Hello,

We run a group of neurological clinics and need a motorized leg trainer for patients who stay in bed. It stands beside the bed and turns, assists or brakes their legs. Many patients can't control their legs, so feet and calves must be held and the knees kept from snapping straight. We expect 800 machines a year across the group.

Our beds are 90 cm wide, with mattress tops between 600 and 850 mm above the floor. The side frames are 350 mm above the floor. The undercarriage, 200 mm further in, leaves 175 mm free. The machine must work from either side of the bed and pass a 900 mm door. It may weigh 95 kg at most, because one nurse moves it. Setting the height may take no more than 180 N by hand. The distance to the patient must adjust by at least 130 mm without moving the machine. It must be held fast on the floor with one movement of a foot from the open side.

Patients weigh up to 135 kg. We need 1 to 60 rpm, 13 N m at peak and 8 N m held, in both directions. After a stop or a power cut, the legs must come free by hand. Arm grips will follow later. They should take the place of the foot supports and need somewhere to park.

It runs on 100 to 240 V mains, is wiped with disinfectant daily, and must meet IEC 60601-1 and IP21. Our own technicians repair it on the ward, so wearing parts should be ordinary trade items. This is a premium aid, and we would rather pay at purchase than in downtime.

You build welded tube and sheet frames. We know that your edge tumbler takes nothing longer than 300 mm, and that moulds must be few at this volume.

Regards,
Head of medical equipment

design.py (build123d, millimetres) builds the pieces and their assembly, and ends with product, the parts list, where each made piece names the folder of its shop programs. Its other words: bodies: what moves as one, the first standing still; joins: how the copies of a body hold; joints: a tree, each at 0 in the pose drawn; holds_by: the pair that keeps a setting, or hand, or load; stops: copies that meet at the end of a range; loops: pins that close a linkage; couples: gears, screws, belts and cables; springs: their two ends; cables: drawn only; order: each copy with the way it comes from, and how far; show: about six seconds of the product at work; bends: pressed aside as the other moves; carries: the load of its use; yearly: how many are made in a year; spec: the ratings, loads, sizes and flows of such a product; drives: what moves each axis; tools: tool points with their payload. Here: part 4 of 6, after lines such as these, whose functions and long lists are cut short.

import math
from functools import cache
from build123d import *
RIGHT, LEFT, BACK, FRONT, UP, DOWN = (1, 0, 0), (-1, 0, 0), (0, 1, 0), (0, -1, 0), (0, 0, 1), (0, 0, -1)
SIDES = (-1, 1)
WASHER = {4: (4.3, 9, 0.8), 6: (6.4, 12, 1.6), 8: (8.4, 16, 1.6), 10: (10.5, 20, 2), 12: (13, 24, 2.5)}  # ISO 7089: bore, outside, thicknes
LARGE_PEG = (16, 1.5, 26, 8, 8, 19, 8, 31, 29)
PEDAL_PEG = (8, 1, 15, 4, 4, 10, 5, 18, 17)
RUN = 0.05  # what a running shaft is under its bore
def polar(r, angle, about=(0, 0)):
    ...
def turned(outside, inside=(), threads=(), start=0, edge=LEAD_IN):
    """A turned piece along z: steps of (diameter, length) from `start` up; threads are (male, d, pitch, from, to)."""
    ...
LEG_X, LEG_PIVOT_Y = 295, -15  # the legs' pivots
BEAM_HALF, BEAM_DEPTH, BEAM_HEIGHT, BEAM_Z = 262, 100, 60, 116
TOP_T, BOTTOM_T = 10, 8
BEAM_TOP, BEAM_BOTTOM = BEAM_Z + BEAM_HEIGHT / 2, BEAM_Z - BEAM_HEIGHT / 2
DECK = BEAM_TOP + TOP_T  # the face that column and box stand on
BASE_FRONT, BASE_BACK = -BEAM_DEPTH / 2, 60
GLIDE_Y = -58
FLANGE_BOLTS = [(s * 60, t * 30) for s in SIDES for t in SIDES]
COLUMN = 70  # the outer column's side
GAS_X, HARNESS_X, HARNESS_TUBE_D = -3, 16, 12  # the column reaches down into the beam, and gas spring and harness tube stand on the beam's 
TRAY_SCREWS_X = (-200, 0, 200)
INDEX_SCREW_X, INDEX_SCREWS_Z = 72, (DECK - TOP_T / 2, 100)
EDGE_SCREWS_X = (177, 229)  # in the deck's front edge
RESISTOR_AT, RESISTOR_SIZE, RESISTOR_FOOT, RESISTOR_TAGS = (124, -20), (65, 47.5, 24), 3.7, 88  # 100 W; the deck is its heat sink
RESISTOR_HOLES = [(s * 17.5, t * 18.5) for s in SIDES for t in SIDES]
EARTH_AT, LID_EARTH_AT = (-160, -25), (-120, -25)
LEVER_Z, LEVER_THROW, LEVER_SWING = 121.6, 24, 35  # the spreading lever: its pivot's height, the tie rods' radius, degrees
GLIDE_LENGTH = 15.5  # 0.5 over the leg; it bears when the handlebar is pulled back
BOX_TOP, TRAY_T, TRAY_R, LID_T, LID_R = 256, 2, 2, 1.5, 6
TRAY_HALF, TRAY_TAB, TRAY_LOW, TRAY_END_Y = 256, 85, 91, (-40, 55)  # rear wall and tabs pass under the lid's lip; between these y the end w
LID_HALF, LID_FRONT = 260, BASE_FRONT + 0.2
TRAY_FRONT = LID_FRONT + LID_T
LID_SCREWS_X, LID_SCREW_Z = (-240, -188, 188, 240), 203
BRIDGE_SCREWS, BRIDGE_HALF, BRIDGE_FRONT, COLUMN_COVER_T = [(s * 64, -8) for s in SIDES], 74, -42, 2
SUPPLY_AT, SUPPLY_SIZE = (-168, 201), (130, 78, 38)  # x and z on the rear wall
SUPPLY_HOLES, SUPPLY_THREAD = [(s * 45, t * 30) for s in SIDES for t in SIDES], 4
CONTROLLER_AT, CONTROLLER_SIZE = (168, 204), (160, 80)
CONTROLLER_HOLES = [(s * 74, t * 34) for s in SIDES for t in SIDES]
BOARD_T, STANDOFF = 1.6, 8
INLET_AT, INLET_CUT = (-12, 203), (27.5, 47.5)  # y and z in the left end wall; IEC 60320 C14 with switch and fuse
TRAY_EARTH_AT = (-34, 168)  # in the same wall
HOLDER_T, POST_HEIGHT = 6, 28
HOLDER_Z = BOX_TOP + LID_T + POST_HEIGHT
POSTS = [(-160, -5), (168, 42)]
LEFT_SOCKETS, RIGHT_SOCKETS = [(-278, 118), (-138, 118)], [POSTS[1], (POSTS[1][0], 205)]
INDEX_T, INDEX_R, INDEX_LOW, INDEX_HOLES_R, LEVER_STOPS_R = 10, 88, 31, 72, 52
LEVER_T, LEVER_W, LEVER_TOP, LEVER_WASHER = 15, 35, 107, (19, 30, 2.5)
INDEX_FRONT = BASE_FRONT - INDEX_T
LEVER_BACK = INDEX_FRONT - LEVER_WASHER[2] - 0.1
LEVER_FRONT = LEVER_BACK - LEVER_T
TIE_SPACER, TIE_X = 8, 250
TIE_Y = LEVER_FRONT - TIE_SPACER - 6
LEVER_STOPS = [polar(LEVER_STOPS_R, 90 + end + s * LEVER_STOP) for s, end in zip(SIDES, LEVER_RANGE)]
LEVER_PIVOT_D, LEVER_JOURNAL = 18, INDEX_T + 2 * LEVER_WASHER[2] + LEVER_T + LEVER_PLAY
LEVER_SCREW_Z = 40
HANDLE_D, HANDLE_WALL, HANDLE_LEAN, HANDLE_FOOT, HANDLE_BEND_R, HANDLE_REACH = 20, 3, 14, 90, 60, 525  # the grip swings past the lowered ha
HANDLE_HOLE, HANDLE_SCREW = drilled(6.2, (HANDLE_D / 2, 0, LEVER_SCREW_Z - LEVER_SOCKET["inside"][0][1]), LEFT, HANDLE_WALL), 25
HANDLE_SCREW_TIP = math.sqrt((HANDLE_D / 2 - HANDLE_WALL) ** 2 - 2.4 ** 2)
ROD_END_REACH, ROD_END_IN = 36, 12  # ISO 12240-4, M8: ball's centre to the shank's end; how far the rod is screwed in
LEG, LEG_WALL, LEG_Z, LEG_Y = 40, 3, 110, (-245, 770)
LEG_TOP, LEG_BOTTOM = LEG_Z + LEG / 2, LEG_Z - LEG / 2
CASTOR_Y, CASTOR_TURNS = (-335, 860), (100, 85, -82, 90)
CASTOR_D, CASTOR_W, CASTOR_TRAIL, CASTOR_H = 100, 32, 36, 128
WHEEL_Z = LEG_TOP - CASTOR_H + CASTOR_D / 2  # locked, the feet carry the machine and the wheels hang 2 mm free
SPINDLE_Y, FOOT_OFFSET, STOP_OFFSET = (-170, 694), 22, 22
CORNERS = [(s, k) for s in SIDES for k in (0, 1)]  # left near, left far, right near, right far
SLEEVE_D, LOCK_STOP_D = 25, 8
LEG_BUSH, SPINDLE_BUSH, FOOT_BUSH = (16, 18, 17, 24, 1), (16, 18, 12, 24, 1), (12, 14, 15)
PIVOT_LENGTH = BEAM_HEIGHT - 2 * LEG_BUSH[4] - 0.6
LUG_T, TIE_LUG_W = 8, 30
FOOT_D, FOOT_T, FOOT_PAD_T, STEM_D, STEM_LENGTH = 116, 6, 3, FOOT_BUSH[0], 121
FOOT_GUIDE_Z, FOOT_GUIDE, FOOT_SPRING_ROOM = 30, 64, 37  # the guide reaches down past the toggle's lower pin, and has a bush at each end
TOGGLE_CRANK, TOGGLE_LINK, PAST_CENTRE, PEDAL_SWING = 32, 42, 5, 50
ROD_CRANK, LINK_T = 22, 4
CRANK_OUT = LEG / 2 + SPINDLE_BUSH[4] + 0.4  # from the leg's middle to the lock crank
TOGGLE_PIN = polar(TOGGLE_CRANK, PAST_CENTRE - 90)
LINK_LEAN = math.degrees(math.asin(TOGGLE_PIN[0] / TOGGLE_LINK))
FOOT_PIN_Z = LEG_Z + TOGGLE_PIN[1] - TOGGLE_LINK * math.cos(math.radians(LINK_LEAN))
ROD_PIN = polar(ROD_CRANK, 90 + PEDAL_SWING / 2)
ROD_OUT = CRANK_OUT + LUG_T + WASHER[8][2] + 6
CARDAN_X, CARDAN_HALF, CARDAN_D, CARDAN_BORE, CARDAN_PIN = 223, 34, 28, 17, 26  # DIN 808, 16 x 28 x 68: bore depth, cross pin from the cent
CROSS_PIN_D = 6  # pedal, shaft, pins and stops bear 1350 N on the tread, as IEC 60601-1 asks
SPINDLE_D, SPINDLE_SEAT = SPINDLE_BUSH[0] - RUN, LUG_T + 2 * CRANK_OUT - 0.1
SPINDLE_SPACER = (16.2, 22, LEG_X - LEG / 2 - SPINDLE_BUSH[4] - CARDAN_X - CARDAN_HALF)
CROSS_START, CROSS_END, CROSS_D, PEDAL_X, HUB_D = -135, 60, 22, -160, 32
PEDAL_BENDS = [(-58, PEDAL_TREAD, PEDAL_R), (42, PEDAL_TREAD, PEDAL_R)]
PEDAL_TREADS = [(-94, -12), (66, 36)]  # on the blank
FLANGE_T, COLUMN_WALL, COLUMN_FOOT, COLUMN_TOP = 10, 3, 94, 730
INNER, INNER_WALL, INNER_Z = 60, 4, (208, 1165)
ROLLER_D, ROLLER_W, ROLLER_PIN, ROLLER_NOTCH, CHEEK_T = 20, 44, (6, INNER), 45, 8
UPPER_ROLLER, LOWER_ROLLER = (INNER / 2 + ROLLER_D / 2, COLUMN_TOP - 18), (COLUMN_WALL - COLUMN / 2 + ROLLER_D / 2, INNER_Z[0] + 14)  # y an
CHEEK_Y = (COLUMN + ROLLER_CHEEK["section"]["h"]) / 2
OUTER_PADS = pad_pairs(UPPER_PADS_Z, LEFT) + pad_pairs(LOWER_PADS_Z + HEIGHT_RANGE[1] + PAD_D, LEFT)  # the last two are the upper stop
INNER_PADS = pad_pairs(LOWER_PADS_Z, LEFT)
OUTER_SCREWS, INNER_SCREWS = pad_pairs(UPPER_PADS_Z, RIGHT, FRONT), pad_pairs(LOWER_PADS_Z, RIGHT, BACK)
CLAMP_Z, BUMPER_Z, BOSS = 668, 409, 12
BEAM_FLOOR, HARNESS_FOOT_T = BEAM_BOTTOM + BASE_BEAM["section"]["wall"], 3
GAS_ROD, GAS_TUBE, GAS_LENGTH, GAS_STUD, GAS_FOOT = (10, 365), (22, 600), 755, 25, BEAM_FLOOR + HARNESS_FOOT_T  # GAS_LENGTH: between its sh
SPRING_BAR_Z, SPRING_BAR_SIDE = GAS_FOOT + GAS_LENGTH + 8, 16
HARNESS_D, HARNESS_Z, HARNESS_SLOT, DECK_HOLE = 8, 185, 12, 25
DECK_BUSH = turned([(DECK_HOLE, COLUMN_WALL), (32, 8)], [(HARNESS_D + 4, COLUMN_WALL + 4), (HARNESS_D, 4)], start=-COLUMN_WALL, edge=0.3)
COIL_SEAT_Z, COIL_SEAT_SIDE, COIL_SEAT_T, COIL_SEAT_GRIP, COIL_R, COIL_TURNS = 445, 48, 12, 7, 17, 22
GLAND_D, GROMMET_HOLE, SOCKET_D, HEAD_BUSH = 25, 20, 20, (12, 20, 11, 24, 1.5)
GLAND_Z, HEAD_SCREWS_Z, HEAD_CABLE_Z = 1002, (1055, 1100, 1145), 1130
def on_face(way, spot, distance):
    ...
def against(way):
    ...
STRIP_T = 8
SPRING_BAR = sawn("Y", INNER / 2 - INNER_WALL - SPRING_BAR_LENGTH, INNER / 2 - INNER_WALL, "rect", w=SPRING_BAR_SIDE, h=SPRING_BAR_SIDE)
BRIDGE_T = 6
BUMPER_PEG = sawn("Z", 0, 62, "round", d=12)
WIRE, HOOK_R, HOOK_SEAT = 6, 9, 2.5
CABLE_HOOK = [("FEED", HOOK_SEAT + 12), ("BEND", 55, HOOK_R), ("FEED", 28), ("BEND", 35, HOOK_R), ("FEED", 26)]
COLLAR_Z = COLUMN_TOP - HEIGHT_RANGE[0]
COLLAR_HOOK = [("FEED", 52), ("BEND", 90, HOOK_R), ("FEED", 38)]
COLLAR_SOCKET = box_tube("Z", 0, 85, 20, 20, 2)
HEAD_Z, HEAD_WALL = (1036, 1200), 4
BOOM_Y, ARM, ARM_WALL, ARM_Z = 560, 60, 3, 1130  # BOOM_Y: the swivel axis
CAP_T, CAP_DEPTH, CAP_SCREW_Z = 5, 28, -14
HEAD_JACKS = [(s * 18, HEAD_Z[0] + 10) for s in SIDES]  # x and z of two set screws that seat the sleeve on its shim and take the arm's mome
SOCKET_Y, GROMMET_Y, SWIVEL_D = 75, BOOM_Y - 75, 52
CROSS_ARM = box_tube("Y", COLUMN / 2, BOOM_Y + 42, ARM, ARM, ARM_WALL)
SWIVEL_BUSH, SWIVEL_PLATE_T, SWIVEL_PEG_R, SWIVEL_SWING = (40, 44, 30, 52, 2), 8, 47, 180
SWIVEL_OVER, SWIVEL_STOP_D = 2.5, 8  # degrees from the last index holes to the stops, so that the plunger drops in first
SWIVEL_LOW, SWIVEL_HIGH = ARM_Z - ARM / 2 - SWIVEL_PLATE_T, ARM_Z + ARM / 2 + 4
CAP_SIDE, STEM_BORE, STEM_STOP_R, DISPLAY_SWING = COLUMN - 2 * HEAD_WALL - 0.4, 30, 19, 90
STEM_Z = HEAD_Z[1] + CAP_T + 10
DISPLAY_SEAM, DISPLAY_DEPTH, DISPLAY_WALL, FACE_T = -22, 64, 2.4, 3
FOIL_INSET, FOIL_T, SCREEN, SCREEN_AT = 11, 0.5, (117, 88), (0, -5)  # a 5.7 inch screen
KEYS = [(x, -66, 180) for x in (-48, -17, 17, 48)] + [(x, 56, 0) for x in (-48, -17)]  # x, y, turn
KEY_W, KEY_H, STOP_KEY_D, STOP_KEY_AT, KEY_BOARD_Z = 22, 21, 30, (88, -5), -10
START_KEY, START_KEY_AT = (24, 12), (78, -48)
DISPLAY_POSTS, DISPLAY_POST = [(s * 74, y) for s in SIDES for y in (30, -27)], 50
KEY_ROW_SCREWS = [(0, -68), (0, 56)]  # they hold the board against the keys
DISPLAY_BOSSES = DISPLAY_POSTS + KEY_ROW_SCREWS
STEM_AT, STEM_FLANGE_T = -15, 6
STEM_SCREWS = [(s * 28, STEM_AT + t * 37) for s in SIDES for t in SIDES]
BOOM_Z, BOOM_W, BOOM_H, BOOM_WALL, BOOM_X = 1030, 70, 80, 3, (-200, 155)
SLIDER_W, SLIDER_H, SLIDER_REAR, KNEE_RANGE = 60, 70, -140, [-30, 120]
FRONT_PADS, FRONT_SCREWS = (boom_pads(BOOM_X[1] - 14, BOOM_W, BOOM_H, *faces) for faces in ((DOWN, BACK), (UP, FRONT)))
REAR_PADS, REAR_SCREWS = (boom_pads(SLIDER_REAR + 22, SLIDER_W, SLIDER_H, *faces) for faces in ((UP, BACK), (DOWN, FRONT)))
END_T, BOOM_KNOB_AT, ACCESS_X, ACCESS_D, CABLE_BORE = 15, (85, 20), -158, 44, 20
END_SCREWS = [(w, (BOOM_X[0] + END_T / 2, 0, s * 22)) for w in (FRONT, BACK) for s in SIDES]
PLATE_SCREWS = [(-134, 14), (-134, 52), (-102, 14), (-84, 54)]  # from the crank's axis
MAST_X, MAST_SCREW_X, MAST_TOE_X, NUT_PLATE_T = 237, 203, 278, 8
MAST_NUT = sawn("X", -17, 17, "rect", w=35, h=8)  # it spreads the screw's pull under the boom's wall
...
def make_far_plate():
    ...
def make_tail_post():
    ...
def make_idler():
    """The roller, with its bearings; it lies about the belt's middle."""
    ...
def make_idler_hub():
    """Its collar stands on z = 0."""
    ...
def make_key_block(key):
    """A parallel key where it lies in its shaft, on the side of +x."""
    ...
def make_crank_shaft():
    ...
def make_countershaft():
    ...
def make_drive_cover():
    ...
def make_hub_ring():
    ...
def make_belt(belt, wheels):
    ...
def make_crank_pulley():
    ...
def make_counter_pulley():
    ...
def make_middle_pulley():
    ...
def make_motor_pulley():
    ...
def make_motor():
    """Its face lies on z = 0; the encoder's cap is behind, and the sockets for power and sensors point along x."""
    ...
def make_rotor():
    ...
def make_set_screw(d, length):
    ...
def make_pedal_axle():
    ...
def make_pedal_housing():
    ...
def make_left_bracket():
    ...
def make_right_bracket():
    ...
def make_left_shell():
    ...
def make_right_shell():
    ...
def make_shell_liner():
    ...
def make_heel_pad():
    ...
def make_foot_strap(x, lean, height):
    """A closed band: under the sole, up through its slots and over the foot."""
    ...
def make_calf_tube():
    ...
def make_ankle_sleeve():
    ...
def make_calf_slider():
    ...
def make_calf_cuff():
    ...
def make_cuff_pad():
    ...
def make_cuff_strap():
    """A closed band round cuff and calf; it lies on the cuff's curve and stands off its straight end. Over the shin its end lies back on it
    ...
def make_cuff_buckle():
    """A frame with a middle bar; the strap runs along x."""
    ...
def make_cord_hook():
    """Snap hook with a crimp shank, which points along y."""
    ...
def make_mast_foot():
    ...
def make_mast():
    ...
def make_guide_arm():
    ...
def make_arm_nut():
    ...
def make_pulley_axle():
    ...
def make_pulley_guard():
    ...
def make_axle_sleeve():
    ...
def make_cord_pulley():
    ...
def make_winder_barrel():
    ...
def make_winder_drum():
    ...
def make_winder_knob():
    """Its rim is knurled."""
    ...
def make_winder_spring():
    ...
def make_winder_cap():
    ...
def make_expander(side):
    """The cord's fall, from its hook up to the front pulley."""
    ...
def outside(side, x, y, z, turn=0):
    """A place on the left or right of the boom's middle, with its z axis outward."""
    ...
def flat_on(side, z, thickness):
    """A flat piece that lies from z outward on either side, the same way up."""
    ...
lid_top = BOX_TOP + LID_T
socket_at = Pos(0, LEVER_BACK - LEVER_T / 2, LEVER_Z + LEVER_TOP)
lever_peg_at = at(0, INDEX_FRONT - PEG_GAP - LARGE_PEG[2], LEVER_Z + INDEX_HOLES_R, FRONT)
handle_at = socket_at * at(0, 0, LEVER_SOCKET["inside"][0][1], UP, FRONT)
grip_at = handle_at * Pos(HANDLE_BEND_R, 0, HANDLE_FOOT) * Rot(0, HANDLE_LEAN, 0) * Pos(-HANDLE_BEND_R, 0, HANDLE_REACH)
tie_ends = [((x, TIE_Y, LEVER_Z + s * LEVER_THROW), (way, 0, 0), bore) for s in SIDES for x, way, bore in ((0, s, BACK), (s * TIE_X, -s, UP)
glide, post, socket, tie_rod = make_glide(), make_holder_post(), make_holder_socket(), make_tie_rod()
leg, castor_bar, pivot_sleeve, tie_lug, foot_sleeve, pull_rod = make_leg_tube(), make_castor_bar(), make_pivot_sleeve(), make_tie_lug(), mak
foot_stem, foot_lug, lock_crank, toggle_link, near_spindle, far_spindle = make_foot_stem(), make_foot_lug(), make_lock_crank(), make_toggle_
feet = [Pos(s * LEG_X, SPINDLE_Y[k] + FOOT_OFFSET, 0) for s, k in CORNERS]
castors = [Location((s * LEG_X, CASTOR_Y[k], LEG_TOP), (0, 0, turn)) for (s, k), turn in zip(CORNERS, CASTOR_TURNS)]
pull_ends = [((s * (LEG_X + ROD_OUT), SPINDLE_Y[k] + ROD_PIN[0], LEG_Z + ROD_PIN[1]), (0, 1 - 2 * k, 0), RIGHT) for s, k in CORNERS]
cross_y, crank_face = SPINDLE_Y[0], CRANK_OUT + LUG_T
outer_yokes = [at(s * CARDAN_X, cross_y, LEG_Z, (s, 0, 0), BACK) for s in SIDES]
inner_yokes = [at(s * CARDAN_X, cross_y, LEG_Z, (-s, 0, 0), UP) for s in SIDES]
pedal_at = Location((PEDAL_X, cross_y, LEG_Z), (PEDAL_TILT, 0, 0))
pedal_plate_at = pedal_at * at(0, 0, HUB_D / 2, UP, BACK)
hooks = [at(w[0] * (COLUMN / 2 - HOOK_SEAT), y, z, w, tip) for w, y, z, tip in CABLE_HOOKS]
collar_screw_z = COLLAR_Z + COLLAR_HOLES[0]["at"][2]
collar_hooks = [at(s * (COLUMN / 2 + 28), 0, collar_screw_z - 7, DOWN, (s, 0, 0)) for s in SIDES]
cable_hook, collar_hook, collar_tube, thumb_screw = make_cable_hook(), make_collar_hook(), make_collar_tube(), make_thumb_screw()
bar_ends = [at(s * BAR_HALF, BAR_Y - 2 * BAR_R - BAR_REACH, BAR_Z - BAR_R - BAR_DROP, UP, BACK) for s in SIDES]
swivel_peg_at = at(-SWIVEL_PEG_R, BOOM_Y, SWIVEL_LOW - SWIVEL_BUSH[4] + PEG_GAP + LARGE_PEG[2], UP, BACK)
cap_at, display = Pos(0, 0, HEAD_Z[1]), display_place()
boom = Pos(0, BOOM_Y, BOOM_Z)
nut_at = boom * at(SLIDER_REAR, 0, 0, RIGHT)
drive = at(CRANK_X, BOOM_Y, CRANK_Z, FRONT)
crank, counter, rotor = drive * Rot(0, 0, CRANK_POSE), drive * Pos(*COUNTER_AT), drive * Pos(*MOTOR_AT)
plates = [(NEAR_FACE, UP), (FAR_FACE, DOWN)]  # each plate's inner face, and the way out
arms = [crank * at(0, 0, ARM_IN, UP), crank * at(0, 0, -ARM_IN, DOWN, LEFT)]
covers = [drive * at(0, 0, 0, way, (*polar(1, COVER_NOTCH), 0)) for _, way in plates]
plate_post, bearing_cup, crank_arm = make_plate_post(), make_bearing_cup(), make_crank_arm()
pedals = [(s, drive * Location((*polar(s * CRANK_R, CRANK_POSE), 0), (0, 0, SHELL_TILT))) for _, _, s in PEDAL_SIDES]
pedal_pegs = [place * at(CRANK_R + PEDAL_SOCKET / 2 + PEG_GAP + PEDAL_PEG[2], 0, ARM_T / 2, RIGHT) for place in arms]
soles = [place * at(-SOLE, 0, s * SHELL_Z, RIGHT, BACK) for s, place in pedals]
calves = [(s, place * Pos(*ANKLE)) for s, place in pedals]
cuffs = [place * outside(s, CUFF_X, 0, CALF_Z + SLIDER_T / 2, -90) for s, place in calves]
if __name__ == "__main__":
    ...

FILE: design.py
    cord_hooks = [at(pin[0], BOOM_Y - s * CORD_Z, pin[1], FRONT) * Rot(0, 0, rise - 90) for _, _, s in PEDAL_SIDES for _, pin, rise in [cord_fall(s)]]
    guide = at(MAST_X, BOOM_Y, GUIDE_Z, FRONT) * Rot(0, 0, -GUIDE_SLOPE)
    pulleys = [guide * outside(s, x, 0, AXLE_HALF) for _, _, s in PEDAL_SIDES for x in PULLEYS_X]
    drums = [guide * outside(s, *WINDER_AT, BARREL_HALF, -90) for _, _, s in PEDAL_SIDES]
    knobs = [place * Pos(0, 0, DRUM_PLAY + DRUM_W) for place in drums]
    winder_knob, pedal_seats = make_winder_knob(), (PEDAL_BEARINGS, BRACKET_Z - PEDAL_BEARING[2])
    pedal_axle, pedal_housing, shell_liner, calf_tube, calf_slider = make_pedal_axle(), make_pedal_housing(), make_shell_liner(), make_calf_tube(), make_calf_slider()
    calf_cuff, cuff_pad, cuff_strap, pulley_axle, cord_pulley, winder_drum = make_calf_cuff(), make_cuff_pad(), make_cuff_strap(), make_pulley_axle(), make_cord_pulley(), make_winder_drum()
    axle_sleeve, hub_ring = make_axle_sleeve(), make_hub_ring()
    toe_strap, ankle_strap = (make_foot_strap(*sizes) for sizes in FOOT_STRAPS)
    assembly = Compound(children=[
        Pos(0, 0, BEAM_Z) * make_base_beam(),  # Base beam-1
        Pos(0, 0, BEAM_TOP) * make_top_plate(),  # Top plate-1
        Pos(0, 0, BEAM_BOTTOM - BOTTOM_T) * make_bottom_plate(),  # Bottom plate-1
        *[at(s * BEAM_HALF, 0, BEAM_Z, (s, 0, 0)) * make_tube_plug(BEAM_DEPTH, BEAM_HEIGHT, 3) for s in SIDES],  # Beam plug
        *[Pos(s * LEG_X, GLIDE_Y, BEAM_TOP - GLIDE_LENGTH) * glide for s in SIDES],  # Glide
        *[Pos(s * LEG_X, GLIDE_Y, DECK) * make_button_screw(6, 25) for s in SIDES],  # Glide screw
        *[at(x, BASE_FRONT, DECK - TOP_T / 2, FRONT) * make_button_screw(4, 8) for x in EDGE_SCREWS_X],  # Edge screw
        at(0, BASE_BACK + TRAY_T, DECK, FRONT) * make_box_tray(),  # Box tray-1
        *[at(x, BASE_BACK + TRAY_T, DECK - TOP_T / 2, BACK) * make_button_screw(5, 10) for x in TRAY_SCREWS_X],  # Tray screw
        *[at(x, TRAY_FRONT + TRAY_T, LID_SCREW_Z, BACK) * make_clinch_nut() for x in LID_SCREWS_X],  # Clinch nut
        *[at(CONTROLLER_AT[0] + x, BASE_BACK + TRAY_T, CONTROLLER_AT[1] + z, FRONT) * make_ring(3, 4.2, STANDOFF) for x, z in CONTROLLER_HOLES],  # Clinch standoff
        at(CONTROLLER_AT[0], BASE_BACK + TRAY_T - STANDOFF, CONTROLLER_AT[1], FRONT) * make_controller_board(),  # Controller board-1
        *[at(CONTROLLER_AT[0] + x, BASE_BACK + TRAY_T - STANDOFF - BOARD_T, CONTROLLER_AT[1] + z, FRONT) * make_button_screw(3, 6) for x, z in CONTROLLER_HOLES],  # Board screw
        at(SUPPLY_AT[0], BASE_BACK, SUPPLY_AT[1], FRONT) * make_power_supply(),  # Power supply-1
        *[at(SUPPLY_AT[0] + x, BASE_BACK + TRAY_T, SUPPLY_AT[1] + z, BACK) * make_button_screw(3, 5) for x, z in SUPPLY_HOLES],  # Supply screw

        at(-TRAY_HALF, *INLET_AT, LEFT, FRONT) * make_mains_inlet(),  # Mains inlet-1
        Pos(*RESISTOR_AT, DECK) * make_brake_resistor(),  # Brake resistor-1
        *[Pos(RESISTOR_AT[0] + x, RESISTOR_AT[1] + y, DECK + RESISTOR_FOOT) * make_button_screw(4, 10) for x, y in RESISTOR_HOLES],  # Resistor screw
        Pos(*EARTH_AT, DECK) * make_ring(*WASHER[4]),  # Earth tag-1
        Pos(*EARTH_AT, DECK + WASHER[4][2]) * make_button_screw(4, 8),  # Earth screw-1
        at(-TRAY_HALF, *TRAY_EARTH_AT, LEFT) * make_button_screw(4, 8),  # Earth screw-2
        at(TRAY_T - TRAY_HALF, *TRAY_EARTH_AT, RIGHT) * make_ring(*WASHER[4]),  # Earth tag-2
        at(TRAY_T - TRAY_HALF + WASHER[4][2], *TRAY_EARTH_AT, RIGHT) * make_nut(4, 7, 3.2),  # Earth nut-1
        at(0, 0, BOX_TOP, UP, FRONT) * make_box_lid(),  # Box lid-1
        at(*LID_EARTH_AT, BOX_TOP, DOWN) * make_turned(turned([(WASHER[4][1], 1), (4, 7)], edge=0.3)),  # Earth stud-1
        at(*LID_EARTH_AT, BOX_TOP - 1, DOWN) * make_ring(*WASHER[4]),  # Earth tag-3
        at(*LID_EARTH_AT, BOX_TOP - 1 - WASHER[4][2], DOWN) * make_nut(4, 7, 3.2),  # Earth nut-2
        *[at(x, LID_FRONT, LID_SCREW_Z, FRONT) * make_button_screw(5, 8) for x in LID_SCREWS_X],  # Lid screw
        *[at(x, LID_FRONT, LID_SCREW_Z, FRONT) * make_screw_cap() for x in LID_SCREWS_X[1:3]],  # Screw cap
        at(LID_HALF, 0, 0, RIGHT) * make_lid_trim(),  # Right trim-1
        at(-LID_HALF, 0, 0, RIGHT) * mirror(make_lid_trim(), Plane.XY),  # Left trim-1
        *[Pos(x, y, lid_top) * post for x, y in POSTS],  # Holder post
        *[at(x, y, BOX_TOP, DOWN) * make_button_screw(6, 12) for x, y in POSTS],  # Post screw
        at(*POSTS[0], HOLDER_Z, UP, FRONT) * make_left_holder(),  # Left holder-1
        Pos(*POSTS[0], HOLDER_Z + HOLDER_T) * make_sunk_screw(6, 20),  # Holder screw-1
        Pos(*POSTS[1], HOLDER_Z) * make_right_holder(),  # Right holder-1
        *[Pos(x, y, HOLDER_Z + HOLDER_T) * socket for x, y in LEFT_SOCKETS + RIGHT_SOCKETS],  # Holder socket
        Pos(POSTS[0][0], POSTS[0][1] + 15, HOLDER_Z + HOLDER_T) * make_holder_pad(),  # Holder pad-1
        Pos(POSTS[1][0], (POSTS[1][1] + RIGHT_SOCKETS[1][1]) / 2, HOLDER_Z + HOLDER_T) * make_round_pad(),  # Holder button-1
        at(0, BASE_FRONT, LEVER_Z, FRONT) * make_index_plate(),  # Index plate-1
        *[at(s * INDEX_SCREW_X, INDEX_FRONT, z, FRONT) * make_sunk_screw(6, 20) for z in INDEX_SCREWS_Z for s in SIDES],  # Index screw
        *[at(x, BASE_FRONT, LEVER_Z + z, FRONT) * make_pin(6, 20) for x, z in LEVER_STOPS],  # Lever stop
        *[at(0, y, LEVER_Z, FRONT) * make_ring(*LEVER_WASHER) for y in (INDEX_FRONT, LEVER_FRONT - 0.1)],  # Lever washer
        at(0, BASE_FRONT, LEVER_Z, FRONT) * make_lever_pivot(),  # Lever pivot-1
        at(0, BASE_FRONT - LEVER_JOURNAL, LEVER_Z, FRONT) * make_ring(*WASHER[12]),  # Lever nut washer-1
        at(0, BASE_FRONT - LEVER_JOURNAL - WASHER[12][2], LEVER_Z, FRONT) * make_lock_nut(12, 18, 10.8),  # Lever nut-1
        at(0, LEVER_BACK, LEVER_Z, FRONT) * make_lever_bar(),  # Lever bar-1
        socket_at * make_lever_socket(),  # Lever socket-1
        handle_at * make_lever_handle(),  # Lever handle-1
        grip_at * make_end_cap(HANDLE_D, 28, 125),  # Lever grip-1
        socket_at * at(0, HANDLE_SCREW_TIP - HANDLE_SCREW, LEVER_SCREW_Z, FRONT, UP) * make_wing_screw(6, HANDLE_SCREW),  # Handle screw-1
        lever_peg_at * make_peg_body(LARGE_PEG),  # Lever peg body-1
        lever_peg_at * make_peg(LARGE_PEG),  # Lever peg-1
        at(0, LEVER_FRONT, LEVER_Z + INDEX_HOLES_R, FRONT) * make_nut(16, 24, 8),  # Lever peg nut-1
        *[at(0, LEVER_FRONT, LEVER_Z + s * LEVER_THROW, FRONT) * make_ring(8.2, 14, TIE_SPACER) for s in SIDES],  # Tie spacer
        *[at(0, TIE_Y - 6, LEVER_Z + s * LEVER_THROW, FRONT) * make_button_screw(8, 30) for s in SIDES],  # Tie screw
        *[at(s * (ROD_END_REACH - ROD_END_IN), TIE_Y, LEVER_Z + s * LEVER_THROW, (s, 0, 0)) * tie_rod for s in SIDES],  # Tie rod
        *[rod_end_at(*end) * make_rod_end() for end in tie_ends],  # Tie rod end
        *[rod_end_at(*end) * make_rod_end_ball() for end in tie_ends],  # Tie ball
        *[rod_end_at(*end) * Pos(0, 0, -ROD_END_REACH - 4) * make_nut(8, 13, 4) for end in tie_ends],  # Tie nut
        *[Pos(s * LEG_X, 0, LEG_Z) * leg for s in SIDES],  # Leg tube
        *[Location((s * LEG_X, CASTOR_Y[k], LEG_TOP + 12.5), (0, 0, 180 * k)) * castor_bar for s, k in CORNERS],  # Castor bar
        *[at(s * LEG_X, LEG_Y[k], LEG_Z, (0, 2 * k - 1, 0)) * make_tube_plug(LEG, LEG, LEG_WALL) for s, k in CORNERS],  # Leg plug
        *[Pos(s * LEG_X, LEG_PIVOT_Y, BEAM_Z - PIVOT_LENGTH / 2) * pivot_sleeve for s in SIDES],  # Pivot sleeve
        *[at(s * LEG_X, LEG_PIVOT_Y, BEAM_Z + t * PIVOT_LENGTH / 2, (0, 0, t)) * make_bush(*LEG_BUSH) for s in SIDES for t in SIDES],  # Leg bush
        *[Pos(s * LEG_X, LEG_PIVOT_Y, BEAM_BOTTOM) * make_shoulder_screw(16, DECK - BEAM_BOTTOM, 18) for s in SIDES],  # Leg pivot
        *[at(s * LEG_X, LEG_PIVOT_Y, BEAM_BOTTOM - BOTTOM_T, DOWN) * make_nut(12, 18, 10.8) for s in SIDES],  # Pivot nut
        *[at(s * TIE_X, TIE_Y, z, UP, (s, 0, 0)) * tie_lug for s, z in zip(SIDES, (LEG_BOTTOM - LUG_T, LEG_TOP))],  # Tie lug
        *[Pos(s * TIE_X, TIE_Y, LEVER_Z + s * LEVER_THROW - 6 - WASHER[8][2]) * make_ring(*WASHER[8]) for s in SIDES],  # Lug washer
        *[Pos(s * TIE_X, TIE_Y, LEVER_Z + s * LEVER_THROW + 6) * make_button_screw(8, 22) for s in SIDES],  # Lug screw
        *[place * make_castor_head() for place in castors],  # Castor head
        *[place * make_castor_fork() for place in castors],  # Castor fork
        *[place * at(CASTOR_TRAIL, 0, WHEEL_Z - LEG_TOP, BACK) * make_castor_wheel() for place in castors],  # Castor wheel
        *[place * Pos(0, 0, FOOT_GUIDE_Z) * foot_sleeve for place in feet],  # Foot sleeve
        *[place * Pos(0, 0, FOOT_GUIDE_Z + z) * make_ring(*FOOT_BUSH) for place in feet for z in (0, FOOT_GUIDE - FOOT_BUSH[2])],  # Foot bush
        *[place * make_foot_pad() for place in feet],  # Foot pad
        *[place * Pos(0, 0, FOOT_PAD_T) * make_foot_disc() for place in feet],  # Foot disc
        *[place * Pos(0, 0, FOOT_PAD_T) * foot_stem for place in feet],  # Foot stem
        *[beside_leg(s, CRANK_OUT, LUG_T, SPINDLE_Y[k], FOOT_PIN_Z) * foot_lug for s, k in CORNERS],  # Foot lug
        *[place * Pos(0, 0, FOOT_GUIDE_Z + FOOT_GUIDE) * make_foot_spring() for place in feet],  # Foot spring
        *[place * Pos(0, 0, FOOT_PAD_T + STEM_LENGTH) * make_ring(6.4, 18, 1.6) for place in feet],  # Spring washer
        *[place * Pos(0, 0, FOOT_PAD_T + STEM_LENGTH + 1.6) * make_socket_screw(6, 12) for place in feet],  # Spring screw
        *[at(s * LEG_X + t * LEG / 2, SPINDLE_Y[k], LEG_Z, (t, 0, 0)) * make_bush(*SPINDLE_BUSH) for s, k in CORNERS for t in (s, -s)],  # Spindle bush
        *[outward(s, crank_face - 50, SPINDLE_Y[k] - STOP_OFFSET, LEG_Z) * make_pin(LOCK_STOP_D, 50) for s, k in CORNERS],  # Lock stop
        *[beside_leg(s, CRANK_OUT, LUG_T, SPINDLE_Y[k], LEG_Z, PAST_CENTRE) * lock_crank for s, k in CORNERS],  # Lock crank
        *[at(s * (LEG_X + crank_face), SPINDLE_Y[0], LEG_Z, (-s, 0, 0)) * near_spindle for s in SIDES],  # Near spindle
        *[at(s * (LEG_X + crank_face), SPINDLE_Y[1], LEG_Z, (-s, 0, 0)) * far_spindle for s in SIDES],  # Far spindle
        *[at(s * (LEG_X + crank_face - SPINDLE_SEAT), SPINDLE_Y[1], LEG_Z, (-s, 0, 0), DOWN) * make_clip(12, 23, 1.3) for s in SIDES],  # Spindle clip
        *[place * Pos(0, 0, CARDAN_HALF) * make_ring(*SPINDLE_SPACER) for place in outer_yokes],  # Spindle spacer
        *[beside_leg(s, crank_face + 0.4, LINK_T, SPINDLE_Y[k] + TOGGLE_PIN[0], LEG_Z + TOGGLE_PIN[1], -LINK_LEAN) * toggle_link for s, k in CORNERS],  # Toggle link
        *[outward(s, crank_face, SPINDLE_Y[k] + TOGGLE_PIN[0], LEG_Z + TOGGLE_PIN[1]) * make_shoulder_screw(8, 5, LUG_T) for s, k in CORNERS],  # Toggle screw
        *[outward(s, crank_face, SPINDLE_Y[k], FOOT_PIN_Z) * make_shoulder_screw(8, 5, LUG_T) for s, k in CORNERS],  # Foot screw
        *[at(s * (LEG_X + ROD_OUT), SPINDLE_Y[0] + ROD_PIN[0] + ROD_END_REACH - ROD_END_IN, LEG_Z + ROD_PIN[1], BACK) * pull_rod for s in SIDES],  # Pull rod
        *[rod_end_at(*end) * make_rod_end() for end in pull_ends],  # Pull rod end
        *[rod_end_at(*end) * make_rod_end_ball() for end in pull_ends],  # Pull ball
        *[rod_end_at(*end) * Pos(0, 0, -ROD_END_REACH - 4) * make_nut(8, 13, 4) for end in pull_ends],  # Pull nut
        *[outward(s, crank_face, SPINDLE_Y[k] + ROD_PIN[0], LEG_Z + ROD_PIN[1]) * make_ring(*WASHER[8]) for s, k in CORNERS],  # Pull washer
        *[outward(s, ROD_OUT + 6, SPINDLE_Y[k] + ROD_PIN[0], LEG_Z + ROD_PIN[1]) * make_button_screw(8, 22) for s, k in CORNERS],  # Pull screw
        *[place * make_cardan_yoke() for place in outer_yokes + inner_yokes],  # Cardan yoke
        *[place * make_cardan_cross() for place in outer_yokes],  # Cardan cross
        *[place * at(0, -CARDAN_D / 2, CARDAN_PIN, BACK) * make_pin(CROSS_PIN_D, CARDAN_D) for place in outer_yokes + inner_yokes],  # Cardan pin
        inner_yokes[0] * Pos(0, 0, CARDAN_HALF) * make_cross_stub(),  # Cross stub-1
        Pos(0, cross_y, LEG_Z) * make_cross_tube(),  # Cross tube-1
        at(CROSS_END, cross_y, LEG_Z, RIGHT, UP) * make_hex_sleeve(),  # Hex sleeve-1
        inner_yokes[1] * Pos(0, 0, CARDAN_HALF) * make_hex_shaft(),  # Hex shaft-1
        pedal_at * at(0, 0, 0, RIGHT, DOWN) * make_pedal_hub(),  # Pedal hub-1
        pedal_at * at(0, -HUB_D / 2, 0, BACK) * make_pin(CROSS_PIN_D, HUB_D),  # Pedal pin-1
        pedal_plate_at * make_lock_pedal(),  # Lock pedal-1
        pedal_plate_at * tread_at(PEDAL_BENDS[0], PEDAL_TREADS[0]) * make_round_pad(),  # Locking tread-1
        pedal_plate_at * tread_at(PEDAL_BENDS[1], PEDAL_TREADS[1]) * make_round_pad(),  # Releasing tread-1
        Pos(0, 0, DECK) * make_column_flange(),  # Column flange-1
        Pos(0, 0, 0) * make_outer_column(),  # Outer column-1
        *[Pos(x, y, DECK + FLANGE_T) * make_ring(*WASHER[10]) for x, y in FLANGE_BOLTS],  # Flange washer
        *[Pos(x, y, DECK + FLANGE_T + WASHER[10][2]) * make_socket_screw(10, 25) for x, y in FLANGE_BOLTS],  # Flange bolt
        Pos(0, 0, BOX_TOP - BRIDGE_T) * make_lid_bridge(),  # Lid bridge-1
        Pos(0, 0, lid_top) * make_column_cover(),  # Column cover-1
        *[Pos(x, y, lid_top + COLUMN_COVER_T) * make_button_screw(5, 10) for x, y in BRIDGE_SCREWS],  # Bridge screw
        at(COLUMN / 2, 0, HARNESS_Z, RIGHT) * make_turned(DECK_BUSH),  # Deck bush-1
        *[Pos(s * (ROLLER_NOTCH + CHEEK_T) / 2, CHEEK_Y, UPPER_ROLLER[1]) * make_roller_cheek() for s in SIDES],  # Roller cheek
        *[at(0, *spot, RIGHT) * make_column_roller() for spot in (UPPER_ROLLER, LOWER_ROLLER)],  # Column roller
        *[at(-ROLLER_PIN[1] / 2, *spot, RIGHT) * make_pin(*ROLLER_PIN) for spot in (UPPER_ROLLER, LOWER_ROLLER)],  # Roller pin
        *[at(w[0] * COLUMN / 2, 0, z, w) * make_clamp_boss() for w, z in ((RIGHT, CLAMP_Z), (LEFT, BUMPER_Z))],  # Clamp boss
        at(INNER / 2 + 20, 0, CLAMP_Z, RIGHT, (0, *polar(1, 200))) * make_clamp_lever(20),  # Height clamp-1
        at(-INNER / 2 - 20, 0, BUMPER_Z, LEFT) * make_star_knob(40, 8, 20),  # Column knob-1
        at(COLUMN / 2, 0, BUMPER_Z, RIGHT) * make_bumper_peg(),  # Bumper peg-1
        at(COLUMN / 2 + BUMPER_PEG["to"], 0, BUMPER_Z, RIGHT) * make_end_cap(12, 38, 66),  # Bumper-1
        *[place * cable_hook for place in hooks],  # Cable hook
        *[place * bent_end(CABLE_HOOK) * make_end_cap(WIRE, 9, 20) for place in hooks],  # Hook cap
        *[at(*on_face(w, spot, COLUMN / 2 - COLUMN_WALL), against(w)) * make_slide_pad() for w, spot in OUTER_PADS],  # Outer pad
        *[at(*on_face(w, spot, INNER / 2), w) * make_slide_pad() for w, spot in INNER_PADS],  # Inner pad
        *[at(*on_face(w, spot, COLUMN / 2 - COLUMN_WALL), against(w)) * make_pad_screw() for w, spot in OUTER_SCREWS],  # Outer pad screw
        *[at(*on_face(w, spot, INNER / 2), w) * make_pad_screw() for w, spot in INNER_SCREWS],  # Inner pad screw
        Pos(0, 0, 0) * make_inner_column(),  # Inner column-1
        Pos(INNER / 2 - INNER_WALL - STRIP_T / 2, 0, 0) * make_nut_strip(),  # Nut strip-1
        Pos(GAS_X, 0, SPRING_BAR_Z) * make_spring_bar(),  # Spring bar-1
        at(GAS_X, INNER / 2, SPRING_BAR_Z, BACK) * make_sunk_screw(5, 12),  # Bar screw-1
        at(GAS_X, SPRING_BAR["from"], SPRING_BAR_Z, FRONT) * make_socket_screw(5, 10),  # Bar dowel screw-1
        Pos(GAS_X, 0, GAS_FOOT + GAS_LENGTH) * make_gas_spring_tube(),  # Gas spring tube-1
        Pos(GAS_X, 0, GAS_FOOT) * make_gas_spring_rod(),  # Gas spring rod-1
        at(GAS_X, 0, BEAM_BOTTOM - BOTTOM_T, DOWN) * make_ring(*WASHER[8]),  # Gas spring washer-1
        at(GAS_X, 0, BEAM_BOTTOM - BOTTOM_T - WASHER[8][2], DOWN) * make_nut(8, 13, 6.8),  # Gas spring nut-1
        Pos(0, 0, BEAM_FLOOR) * make_harness_foot(),  # Harness foot-1
        Pos(HARNESS_X, 0, 0) * make_harness_tube(),  # Harness tube-1
        Pos(0, 0, COIL_SEAT_Z) * make_coil_seat(),  # Coil seat-1
        Pos(0, 0, COLLAR_Z) * make_collar(),  # Collar-1
        *[at(s * COLUMN / 2, 0, collar_screw_z, (s, 0, 0)) * collar_tube for s in SIDES],  # Collar tube
        *[at(s * (INNER / 2 + 50), 0, collar_screw_z, (s, 0, 0)) * thumb_screw for s in SIDES],  # Collar screw
        *[place * collar_hook for place in collar_hooks],  # Collar hook
        *[place * bent_end(COLLAR_HOOK) * make_end_cap(WIRE, 10, 36) for place in collar_hooks],  # Hook sleeve
        Pos(COLUMN / 2 + 10, 22, COLLAR_Z + 6) * make_collar_socket(),  # Collar socket-1
        Pos(COLUMN / 2 + 10, 22, COLLAR_Z + 6 + COLLAR_SOCKET["to"]) * make_tube_plug(20, 20, 2),  # Socket plug-1
        at(INNER / 2, 0, GLAND_Z, RIGHT) * make_cable_gland(),  # Cable gland-1
        Pos(0, 0, 0) * make_head_sleeve(),  # Head sleeve-1
        at(INNER / 2, 0, HEAD_SCREWS_Z[1], RIGHT) * make_head_shim(),  # Head shim-1
        *[at(COLUMN / 2, 0, z, RIGHT) * make_button_screw(8, 20) for z in HEAD_SCREWS_Z],  # Head screw
        *[at(x, INNER / 2 + 5, z, BACK) * make_set_screw(8, 5) for x, z in HEAD_JACKS],  # Head set screw
        at(0, INNER / 2 - INNER_WALL, HEAD_CABLE_Z, FRONT) * make_bush(*HEAD_BUSH),  # Head bush-1
        Pos(0, 0, ARM_Z) * make_cross_arm(),  # Cross arm-1
        at(0, CROSS_ARM["to"], ARM_Z, BACK) * make_tube_plug(ARM, ARM, ARM_WALL),  # Arm plug-1
        bar_ends[1] * make_handlebar(),  # Handlebar-1
        bar_ends[0] * make_bar_grip(1),  # Left grip-1
        bar_ends[1] * make_bar_grip(-1),  # Right grip-1
        *[place * make_bar_plug() for place in bar_ends],  # Bar plug
        Pos(0, BOOM_Y, ARM_Z) * make_swivel_sleeve(),  # Swivel sleeve-1
        *[at(0, BOOM_Y, z, way) * make_bush(*SWIVEL_BUSH) for z, way in ((SWIVEL_LOW + 0.2, DOWN), (SWIVEL_HIGH, UP))],  # Swivel bush
        Pos(0, BOOM_Y, SWIVEL_LOW) * make_swivel_plate(),  # Swivel plate-1
        swivel_peg_at * make_peg_body(LARGE_PEG),  # Swivel peg body-1
        swivel_peg_at * make_peg(LARGE_PEG),  # Swivel peg-1
        at(-SWIVEL_PEG_R, BOOM_Y, SWIVEL_LOW + SWIVEL_PLATE_T, UP, BACK) * make_nut(16, 24, 8),  # Swivel peg nut-1
        at(ARM / 2, BOOM_Y, ARM_Z, RIGHT) * make_clamp_boss(),  # Swivel boss-1
        at((SWIVEL_BUSH[0] - RUN) / 2 + 25, BOOM_Y, ARM_Z, RIGHT, FRONT) * make_clamp_lever(25),  # Swivel clamp-1
        at(ARM / 2, SOCKET_Y, ARM_Z, RIGHT) * make_head_socket(),  # Head socket-1
        at(ARM / 2 + 3.5, SOCKET_Y, ARM_Z, RIGHT) * make_head_plug(),  # Head plug-1
        Pos(0, GROMMET_Y, ARM_Z + ARM / 2) * make_grommet(GROMMET_HOLE, 9, ARM_WALL),  # Arm grommet-1
        cap_at * make_column_cap(),  # Column cap-1
        *[at(s * COLUMN / 2, 0, HEAD_Z[1] + CAP_SCREW_Z, (s, 0, 0)) * make_button_screw(5, 10) for s in SIDES],  # Cap screw
        cap_at * make_stem_spigot(),  # Stem spigot-1
        cap_at * Pos(0, STEM_STOP_R, CAP_T - 3.5) * make_pin(4, 10),  # Stem stop-1
        cap_at * Pos(0, 0, -12.4) * make_o_ring(26, 2.5),  # Friction ring-1
        cap_at * Pos(0, 0, -CAP_DEPTH - 1.65) * make_clip(28.6, 36, 1.5),  # Stem clip-1
        Pos(0, 0, STEM_Z) * make_stem_tube(),  # Stem tube-1
        display * Pos(0, 0, -DISPLAY_DEPTH - STEM_FLANGE_T) * make_stem_flange(),  # Stem flange-1
        *[display * Pos(x, y, DISPLAY_WALL - DISPLAY_DEPTH) * make_button_screw(4, 8) for x, y in STEM_SCREWS],  # Stem screw
        display * make_display_back(),  # Display back-1
        display * make_display_front(),  # Display front-1
        display * Pos(0, 0, -FOIL_T) * make_key_foil(),  # Key foil-1
        display * Pos(*SCREEN_AT, -FACE_T) * make_screen(),  # Screen-1
        *[display * Location((x, y, KEY_BOARD_Z), (0, 0, turn)) * make_key() for x, y, turn in KEYS],  # Key
        display * Pos(*STOP_KEY_AT, KEY_BOARD_Z) * make_stop_key(),  # Stop key-1
        display * Pos(*START_KEY_AT, KEY_BOARD_Z) * make_start_key(),  # Start key-1
        display * Pos(0, 0, KEY_BOARD_Z - BOARD_T) * make_display_board(),  # Display board-1
        *[display * at(x, y, KEY_BOARD_Z, DOWN) * make_turned(turned([(4, 4)], [(3, 4)], start=-4, edge=0)) for x, y in DISPLAY_BOSSES],  # Display insert
        *[display * at(x, y, KEY_BOARD_Z - BOARD_T, DOWN) * make_button_screw(3, 6) for x, y in KEY_ROW_SCREWS],  # Key row screw
        *[display * at(x, y, KEY_BOARD_Z - BOARD_T, DOWN) * make_standoff(3, 5.5, DISPLAY_POST, 6) for x, y in DISPLAY_POSTS],  # Display post
        *[display * at(x, y, -DISPLAY_DEPTH, DOWN) * make_button_screw(3, 8) for x, y in DISPLAY_POSTS],  # Display screw
        boom * make_outer_boom(),  # Outer boom-1
        Pos(0, BOOM_Y, RING_Z) * make_index_ring(),  # Index ring-1
        Pos(0, BOOM_Y, RING_Z) * make_swivel_pivot(),  # Swivel pivot-1

        Pos(0, BOOM_Y - SWIVEL_PEG_R, RING_Z + RING_T - 12) * make_pin(SWIVEL_STOP_D, 20),  # Swivel stop-1
        Pos(0, BOOM_Y, SWIVEL_HIGH + SWIVEL_BUSH[4]) * make_ring(40.2, 58, 3),  # Thrust washer-1
        Pos(0, BOOM_Y, SWIVEL_HIGH + SWIVEL_BUSH[4] + 3) * make_ring_nut(),  # Ring nut-1
        *[boom * at(*on_face(w, spot, -BOOM_WALL), against(w)) * make_slide_pad() for w, spot in FRONT_PADS],  # Front pad
        *[boom * at(*spot, w) * make_slide_pad() for w, spot in REAR_PADS],  # Rear pad
        *[boom * at(*on_face(w, spot, -BOOM_WALL), against(w)) * make_pad_screw() for w, spot in FRONT_SCREWS],  # Front pad screw
        *[boom * at(*spot, w) * make_pad_screw() for w, spot in REAR_SCREWS],  # Rear pad screw
        boom * at(BOOM_KNOB_AT[0], -BOOM_W / 2, BOOM_KNOB_AT[1], FRONT) * make_clamp_boss(),  # Boom boss-1
        boom * at(BOOM_KNOB_AT[0], -SLIDER_W / 2 - 20, BOOM_KNOB_AT[1], FRONT) * make_star_knob(40, 8, 20),  # Boom knob-1
        boom * Pos(ACCESS_X, 0, BOOM_H / 2) * make_access_plug(),  # Access plug-1
        boom * at(BOOM_X[0], 0, 0, RIGHT) * make_end_block(),  # End block-1
        *[boom * at(*on_face(w, spot, BOOM_W / 2), w) * make_button_screw(5, 10) for w, spot in END_SCREWS],  # End screw
        *[boom * at(x, 0, 0, way) * make_bush(*SCREW_BUSH) for x, way in ((BOOM_X[0], LEFT), (BOOM_X[0] + END_T, RIGHT))],  # Screw bush
        boom * at(0, 0, 0, RIGHT, UP) * make_lead_screw(),  # Lead screw-1
        boom * at(SCREW_END, 0, 0, RIGHT) * make_ring(6.4, 22, 2),  # Stop washer-1
        boom * at(SCREW_END + 2, 0, 0, RIGHT) * make_button_screw(6, 12),  # Stop screw-1
        boom * at(HANDWHEEL_X, 0, 0, LEFT, FRONT) * make_handwheel(),  # Handwheel-1
        boom * at(HANDWHEEL_X - HANDWHEEL_PIN, -14, 0, BACK) * make_pin(4, 28),  # Handwheel pin-1
        boom * make_inner_boom(),  # Inner boom-1
        boom * Pos(MAST_SCREW_X, 0, SLIDER_H / 2 - BOOM_WALL - MAST_NUT["section"]["h"] / 2) * make_mast_nut(),  # Mast nut-1
        nut_at * make_nut_plate(),  # Nut plate-1
        nut_at * make_lead_nut(),  # Lead nut-1
        *[nut_at * at(s * NUT_SCREW, 0, -NUT_FLANGE, DOWN) * make_button_screw(5, 16) for s in SIDES],  # Nut screw
        drive * Pos(0, 0, NEAR_FACE) * make_near_plate(),  # Near plate-1
        drive * Pos(0, 0, FAR_FACE - PLATE_T) * make_far_plate(),  # Far plate-1
        *[drive * Pos(x, y, FAR_FACE) * plate_post for x, y in DRIVE_POSTS],  # Plate post
        *[drive * at(x, y, z + way[2] * PLATE_T, way) * make_sunk_screw(5, 16) for z, way in plates for x, y in DRIVE_POSTS],  # Post bolt
        drive * Pos(*TAIL_POST_AT, FAR_FACE) * make_tail_post(),  # Tail post-1
        *[drive * at(*TAIL_POST_AT, z + way[2] * PLATE_T, way) * make_sunk_screw(TAIL_BOLT, 16) for z, way in plates],  # Tail bolt
        *[drive * Pos(x, y, SLIDER_W / 2) * make_button_screw(6, 10) for x, y in PLATE_SCREWS],  # Plate screw
        *[drive * at(0, 0, z, way) * bearing_cup for z, way in plates],  # Bearing cup
        *[drive * at(0, 0, z - way[2] * CUP_FLANGE, way) * make_bearing_ring(6004, True) for z, way in plates],  # Crank bearing
        *[drive * at(0, 0, z - way[2] * CUP_FLANGE, way) * make_bearing_ring(6004, False) for z, way in plates],  # Crank bearing ring
        *[counter * at(0, 0, z, way) * make_bearing_ring(6900, True) for z, way in plates],  # Counter bearing
        *[counter * at(0, 0, z, way) * make_bearing_ring(6900, False) for z, way in plates],  # Counter bearing ring
        crank * make_crank_shaft(),  # Crank shaft-1
        crank * make_key_block(CRANK_KEY),  # Crank key-1
        crank * make_crank_pulley(),  # Crank pulley-1
        crank * Pos(HALL_R, 0, 0) * make_ring(0, 6, 3),  # Index magnet-1
        counter * make_countershaft(),  # Countershaft-1
        counter * make_key_block(COUNTER_KEY),  # Counter key-1
        counter * make_counter_pulley(),  # Counter pulley-1
        counter * make_middle_pulley(),  # Middle pulley-1
        drive * Pos(0, 0, CRANK_BELT["z"]) * make_belt(CRANK_BELT, CRANK_WHEELS),  # Crank belt-1
        drive * Pos(0, 0, MOTOR_BELT["z"]) * make_belt(MOTOR_BELT, MOTOR_WHEELS),  # Motor belt-1
        rotor * Location((0, 0, FAR_FACE - PLATE_T), (0, 0, MOTOR_TURN)) * make_motor(),  # Motor-1
        rotor * Pos(0, 0, FAR_FACE - PLATE_T) * make_rotor(),  # Rotor-1
        rotor * make_motor_pulley(),  # Motor pulley-1
        rotor * at(MOTOR_SHAFT[0] / 2 + 3.5, 0, -17, RIGHT) * make_set_screw(3, 4),  # Pulley set screw-1
        *[drive * Pos(x, y, FAR_FACE) * make_button_screw(4, 12) for x, y in MOTOR_SCREWS],  # Motor screw
        drive * Pos(*IDLER_AT, NEAR_FACE + PLATE_T) * make_ring(*WASHER[6]),  # Idler washer-1
        drive * Pos(*IDLER_AT, NEAR_FACE + PLATE_T + WASHER[6][2]) * make_socket_screw(6, 25),  # Idler screw-1
        drive * Pos(*IDLER_AT, CRANK_BELT["z"]) * make_idler(),  # Idler-1
        drive * at(*IDLER_AT, NEAR_FACE, DOWN) * make_idler_hub(),  # Idler hub-1
        drive * at(*HALL_AT, HALL_TIP, DOWN) * make_pin(8, HALL_LENGTH),  # Hall switch-1
        drive * at(*HALL_AT, FAR_FACE - PLATE_T, DOWN) * make_nut(8, 13, 4),  # Hall nut-1
        *[drive * Pos(x, y, NEAR_FACE + PLATE_T) * make_standoff(4, 7, COVER_SEAT - NEAR_FACE - PLATE_T, 6) for x, y in COVER_SCREWS],  # Near standoff
        *[drive * at(x, y, FAR_FACE - PLATE_T, DOWN) * make_standoff(4, 7, COVER_SEAT + FAR_FACE - PLATE_T, 6) for x, y in COVER_SCREWS],  # Far standoff
        *[place * make_drive_cover() for place in covers],  # Drive cover
        *[place * Pos(0, 0, COVER_HALF - COVER_WALL - 3) * make_ring(SHAFT_D, 34, 3) for place in covers],  # Felt ring
        *[place * Pos(0, 0, COVER_HALF) * hub_ring for place in covers],  # Hub ring
        *[drive * at(x, y, way[2] * (COVER_SEAT + COVER_WALL), way) * make_button_screw(4, 8) for _, way in plates for x, y in COVER_SCREWS],  # Cover screw
        *[place * crank_arm for place in arms],  # Crank arm
        *[place * Pos(0, 0, ARM_T) * make_ring(8.4, 21, 4) for place in arms],  # Crank washer
        *[place * Pos(0, 0, ARM_T + 4) * make_button_screw(8, 20) for place in arms],  # Crank screw
        *[place * at(PINCH_X, ARM_W / 2, ARM_T / 2, BACK) * make_socket_screw(6, 25) for place in arms],  # Pinch screw
        *[place * make_peg_body(PEDAL_PEG) for place in pedal_pegs],  # Pedal peg body
        *[place * make_peg(PEDAL_PEG) for place in pedal_pegs],  # Pedal peg
        *[place * at(ARM_TIP, 0, ARM_T / 2, RIGHT) * make_nut(8, 13, 4) for place in arms],  # Pedal peg nut
        *[place * Pos(CRANK_R, 0, -ARM_IN) * pedal_axle for place in arms],  # Pedal axle
        *[place * outside(s, 0, 0, 0) * pedal_housing for s, place in pedals],  # Pedal housing
        *[place * outside(s, 0, 0, z) * make_bearing_ring(6003, True) for s, place in pedals for z in pedal_seats],  # Pedal bearing
        *[place * outside(s, 0, 0, z) * make_bearing_ring(6003, False) for s, place in pedals for z in pedal_seats],  # Pedal bearing ring
        *[place * outside(s, 0, 0, BRACKET_Z + 0.05) * make_clip(16.2, 21, 1) for s, place in pedals],  # Pedal clip
        pedals[0][1] * flat_on(1, BRACKET_Z, BRACKET_T) * make_left_bracket(),  # Left bracket-1
        pedals[1][1] * flat_on(-1, BRACKET_Z, BRACKET_T) * make_right_bracket(),  # Right bracket-1
        *[place * outside(s, x, y, BRACKET_Z + BRACKET_T) * make_sunk_screw(5, 16) for s, place in pedals for x, y in HOUSING_SCREWS],  # Housing screw
        soles[0] * make_left_shell(),  # Left shell-1
        soles[1] * make_right_shell(),  # Right shell-1
        *[place * Pos(x, y, SHELL_WALL) * make_button_screw(5, 8) for place in soles for x, y in SHELL_SCREWS],  # Shell screw
        *[place * Pos(0, 0, SHELL_WALL) * shell_liner for place in soles],  # Shell liner
        *[place * Location((SHELL_HEEL + SHELL_WALL, 0, 0), (0, -SHELL_DRAFT, 0)) * at(0, 0, SHELL_WALL + LINER_T + HEEL_PAD / 2, RIGHT) * make_heel_pad() for place in soles],  # Heel pad
        *[place * toe_strap for place in soles],  # Toe strap
        *[place * ankle_strap for place in soles],  # Ankle strap
        *[place * Pos(0, 0, s * CALF_Z) * calf_tube for s, place in calves],  # Calf tube
        *[place * at(CALF_TUBE["from"], 0, s * CALF_Z, LEFT, BACK) * make_tube_plug(CALF_W, CALF_T, CALF_WALL) for s, place in calves],  # Calf plug
        *[place * outside(-s, 0, 0, -BRACKET_Z) * make_ring(*ANKLE_BUSH) for s, place in calves],  # Ankle bush
        *[place * outside(-s, 0, 0, -BRACKET_Z) * make_ankle_sleeve() for s, place in calves],  # Ankle sleeve
        *[place * outside(-s, 0, 0, ANKLE_SLEEVE_LENGTH - BRACKET_Z) * make_button_screw(ANKLE_SCREW, ANKLE_SLEEVE_LENGTH + BRACKET_T) for s, place in calves],  # Ankle screw
        *[place * outside(-s, 0, 0, CALF_T - BRACKET_Z) * make_ring(*ANKLE_WASHER) for s, place in calves],  # Ankle washer
        *[place * outside(s, ANKLE_PIN, 0, BRACKET_Z - CALF_T) * make_pin(4, CALF_T + BRACKET_T) for s, place in calves],  # Ankle pin
        *[place * outside(s, CALF_PIN, 0, BRACKET_Z - CALF_T - 0.5) * make_pin(4, CALF_T + 1) for s, place in calves],  # Calf pin
        *[place * at(CALF_SCREW, -CALF_W / 2, s * CALF_Z, FRONT) * make_nut(5, 8, 4.7) for s, place in calves],  # Calf nut
        *[place * at(CALF_SCREW, -SLIDER_BAR / 2 - 10, s * CALF_Z, FRONT) * make_wing_screw(5, 10, 22) for s, place in calves],  # Calf screw
        *[place * Pos(0, 0, s * CALF_Z - SLIDER_T / 2) * calf_slider for s, place in calves],  # Calf slider
        *[place * calf_cuff for place in cuffs],  # Calf cuff
        *[place * Pos(0, s * CUFF_SCREW, CUFF_T) * make_button_screw(5, 12) for place in cuffs for s in SIDES],  # Cuff screw
        *[place * Pos(CUFF_DROP - 4, 0, CUFF_T) * cuff_pad for place in cuffs],  # Cuff pad
        *[place * at(CUFF_DROP, 0, CUFF_T + CUFF_R, FRONT, UP) * cuff_strap for place in cuffs],  # Cuff strap
        *[place * Location((CUFF_DROP, 0, CUFF_T + CUFF_R), (0, 180 - CUFF_WRAP, 0)) * Pos(2, 0, CUFF_R + CUFF_T + STRAP_T) * make_cuff_buckle() for place in cuffs],  # Cuff buckle
        *[place * outside(-s, *CORD_PIN, SLIDER_T / 2 - CALF_Z) * make_shoulder_screw(8, 6, SLIDER_T) for s, place in calves],  # Cord screw
        *[place * make_cord_hook() for place in cord_hooks],  # Cord hook
        *[place * at(0, 29.5, 0, BACK) * make_ring(CORD_D + 1.7, CORD_D + 6, 36) for place in cord_hooks],  # Cord sleeve
        cord_hooks[0] * at(0, CORD_START, 0, BACK) * make_expander(1),  # Left expander-1
        cord_hooks[1] * at(0, CORD_START, 0, BACK) * make_expander(-1),  # Right expander-1
        Pos(MAST_X, BOOM_Y, MAST_Z - MAST_FOOT_T) * make_mast_foot(),  # Mast foot-1
        Pos(MAST_X, BOOM_Y, MAST_Z - 10) * make_pin(6, 10),  # Mast pin-1
        Location((MAST_SCREW_X, BOOM_Y, MAST_Z), (0, 0, 125)) * make_wing_screw(8, 20, 40),  # Mast screw-1
        Pos(MAST_X, BOOM_Y, MAST_Z) * make_mast(),  # Mast-1
        Pos(MAST_X, BOOM_Y, MAST_Z + MAST_TUBE["to"]) * make_tube_plug(MAST, MAST, MAST_WALL),  # Mast plug-1
        guide * Rot(-90, 0, 0) * make_guide_arm(),  # Guide arm-1
        guide * at(ARM_NUT_AT, 0, 0, RIGHT) * make_arm_nut(),  # Arm nut-1
        *[guide * Pos(x, 0, 0) * pulley_axle for x in PULLEYS_X],  # Pulley axle
        *[place * Pos(0, 0, -AXLE_SLEEVE_LENGTH - 0.2) * axle_sleeve for place in pulleys],  # Axle sleeve
        *[place * make_pulley_guard() for place in pulleys],  # Pulley guard
        *[place * Pos(0, 0, GUARD_T) * make_shoulder_screw(8, PULLEY_W + 0.4, 11) for place in pulleys],  # Pulley screw
        *[place * Pos(0, 0, CORD_Z - AXLE_HALF) * cord_pulley for place in pulleys],  # Cord pulley
        guide * Pos(*WINDER_AT) * make_winder_barrel(),  # Winder barrel-1
        guide * at(WINDER_X + BARREL_SPOT, 0, 0, RIGHT) * make_ring(*BARREL_SPACER),  # Barrel spacer-1
        guide * at(WINDER_X + BARREL_SPOT + BARREL_SPACER[2], 0, 0, RIGHT) * make_star_knob(32, 8, 80),  # Barrel knob-1
        *[place * Pos(0, 0, -DRUM_PILOT) * make_shoulder_screw(8, DRUM_SCREW, 11) for place in drums],  # Drum screw
        *[place * Pos(0, 0, DRUM_PLAY) * winder_drum for place in drums],  # Winder drum
        *[place * Pos(-FERRULE_R, 0, DRUM_PLAY + FERRULE_POCKET + 0.15 - FERRULE[2]) * make_ring(*FERRULE) for place in drums],  # Cord ferrule
        *[place * winder_knob for place in knobs],  # Winder knob
        *[place * Pos(0, 0, KNOB_GUIDE) * make_winder_spring() for place in knobs],  # Winder spring
        *[place * Pos(0, 0, DRUM_HUB[1]) * make_ring(*WINDER_WASHER) for place in knobs],  # Winder washer
        *[place * Pos(0, 0, KNOB_NECK + KNOB_W) * make_winder_cap() for place in knobs],  # Winder cap
        *[place * Pos(WINDER_PEG_R, 0, -WINDER_CATCH) * make_pin(*WINDER_PEG) for place in drums],  # Winder peg
    ])


# ---------------------------------------------------------------- the product

WHITE, BLACK, BLUE, GREY = "#ecebe3 paint", "#161616 paint", "#0b5fd3 plastic", "#74777a paint"
STEEL, SHEET, FREE_STEEL, ALUMINIUM = "mild steel S235", "steel DC01", "free-cutting steel 11SMnPb30", "aluminium 6061-T6"
SHAFT_STEEL = "structural steel S355"


def threads_of(*tables):
    """The threads of a piece, from its turned sizes and its tables of holes."""
    found = []
    for table in tables:
        if isinstance(table, dict):
            found += [{"male": male, "d": d, "pitch": pitch, "from": [0, 0, a], "to": [0, 0, b]} for male, d, pitch, a, b in table["threads"]]
        else:
            found += [{"male": False, "d": h["d"], "pitch": h["pitch"], "from": on_face(h["along"], h["at"], h.get("seat", (0, 0))[1]), "to": on_face(h["along"], h["at"], h["depth"])} for h in table if "pitch" in h]
    return found


def made(name, material, finish, *tables, **more):
    entry = {"folder": name.lower().replace(" ", "_"), "material": material, "finish": finish, **more}
    return {name: {**entry, "threads": threads_of(*tables)} if threads_of(*tables) else entry}
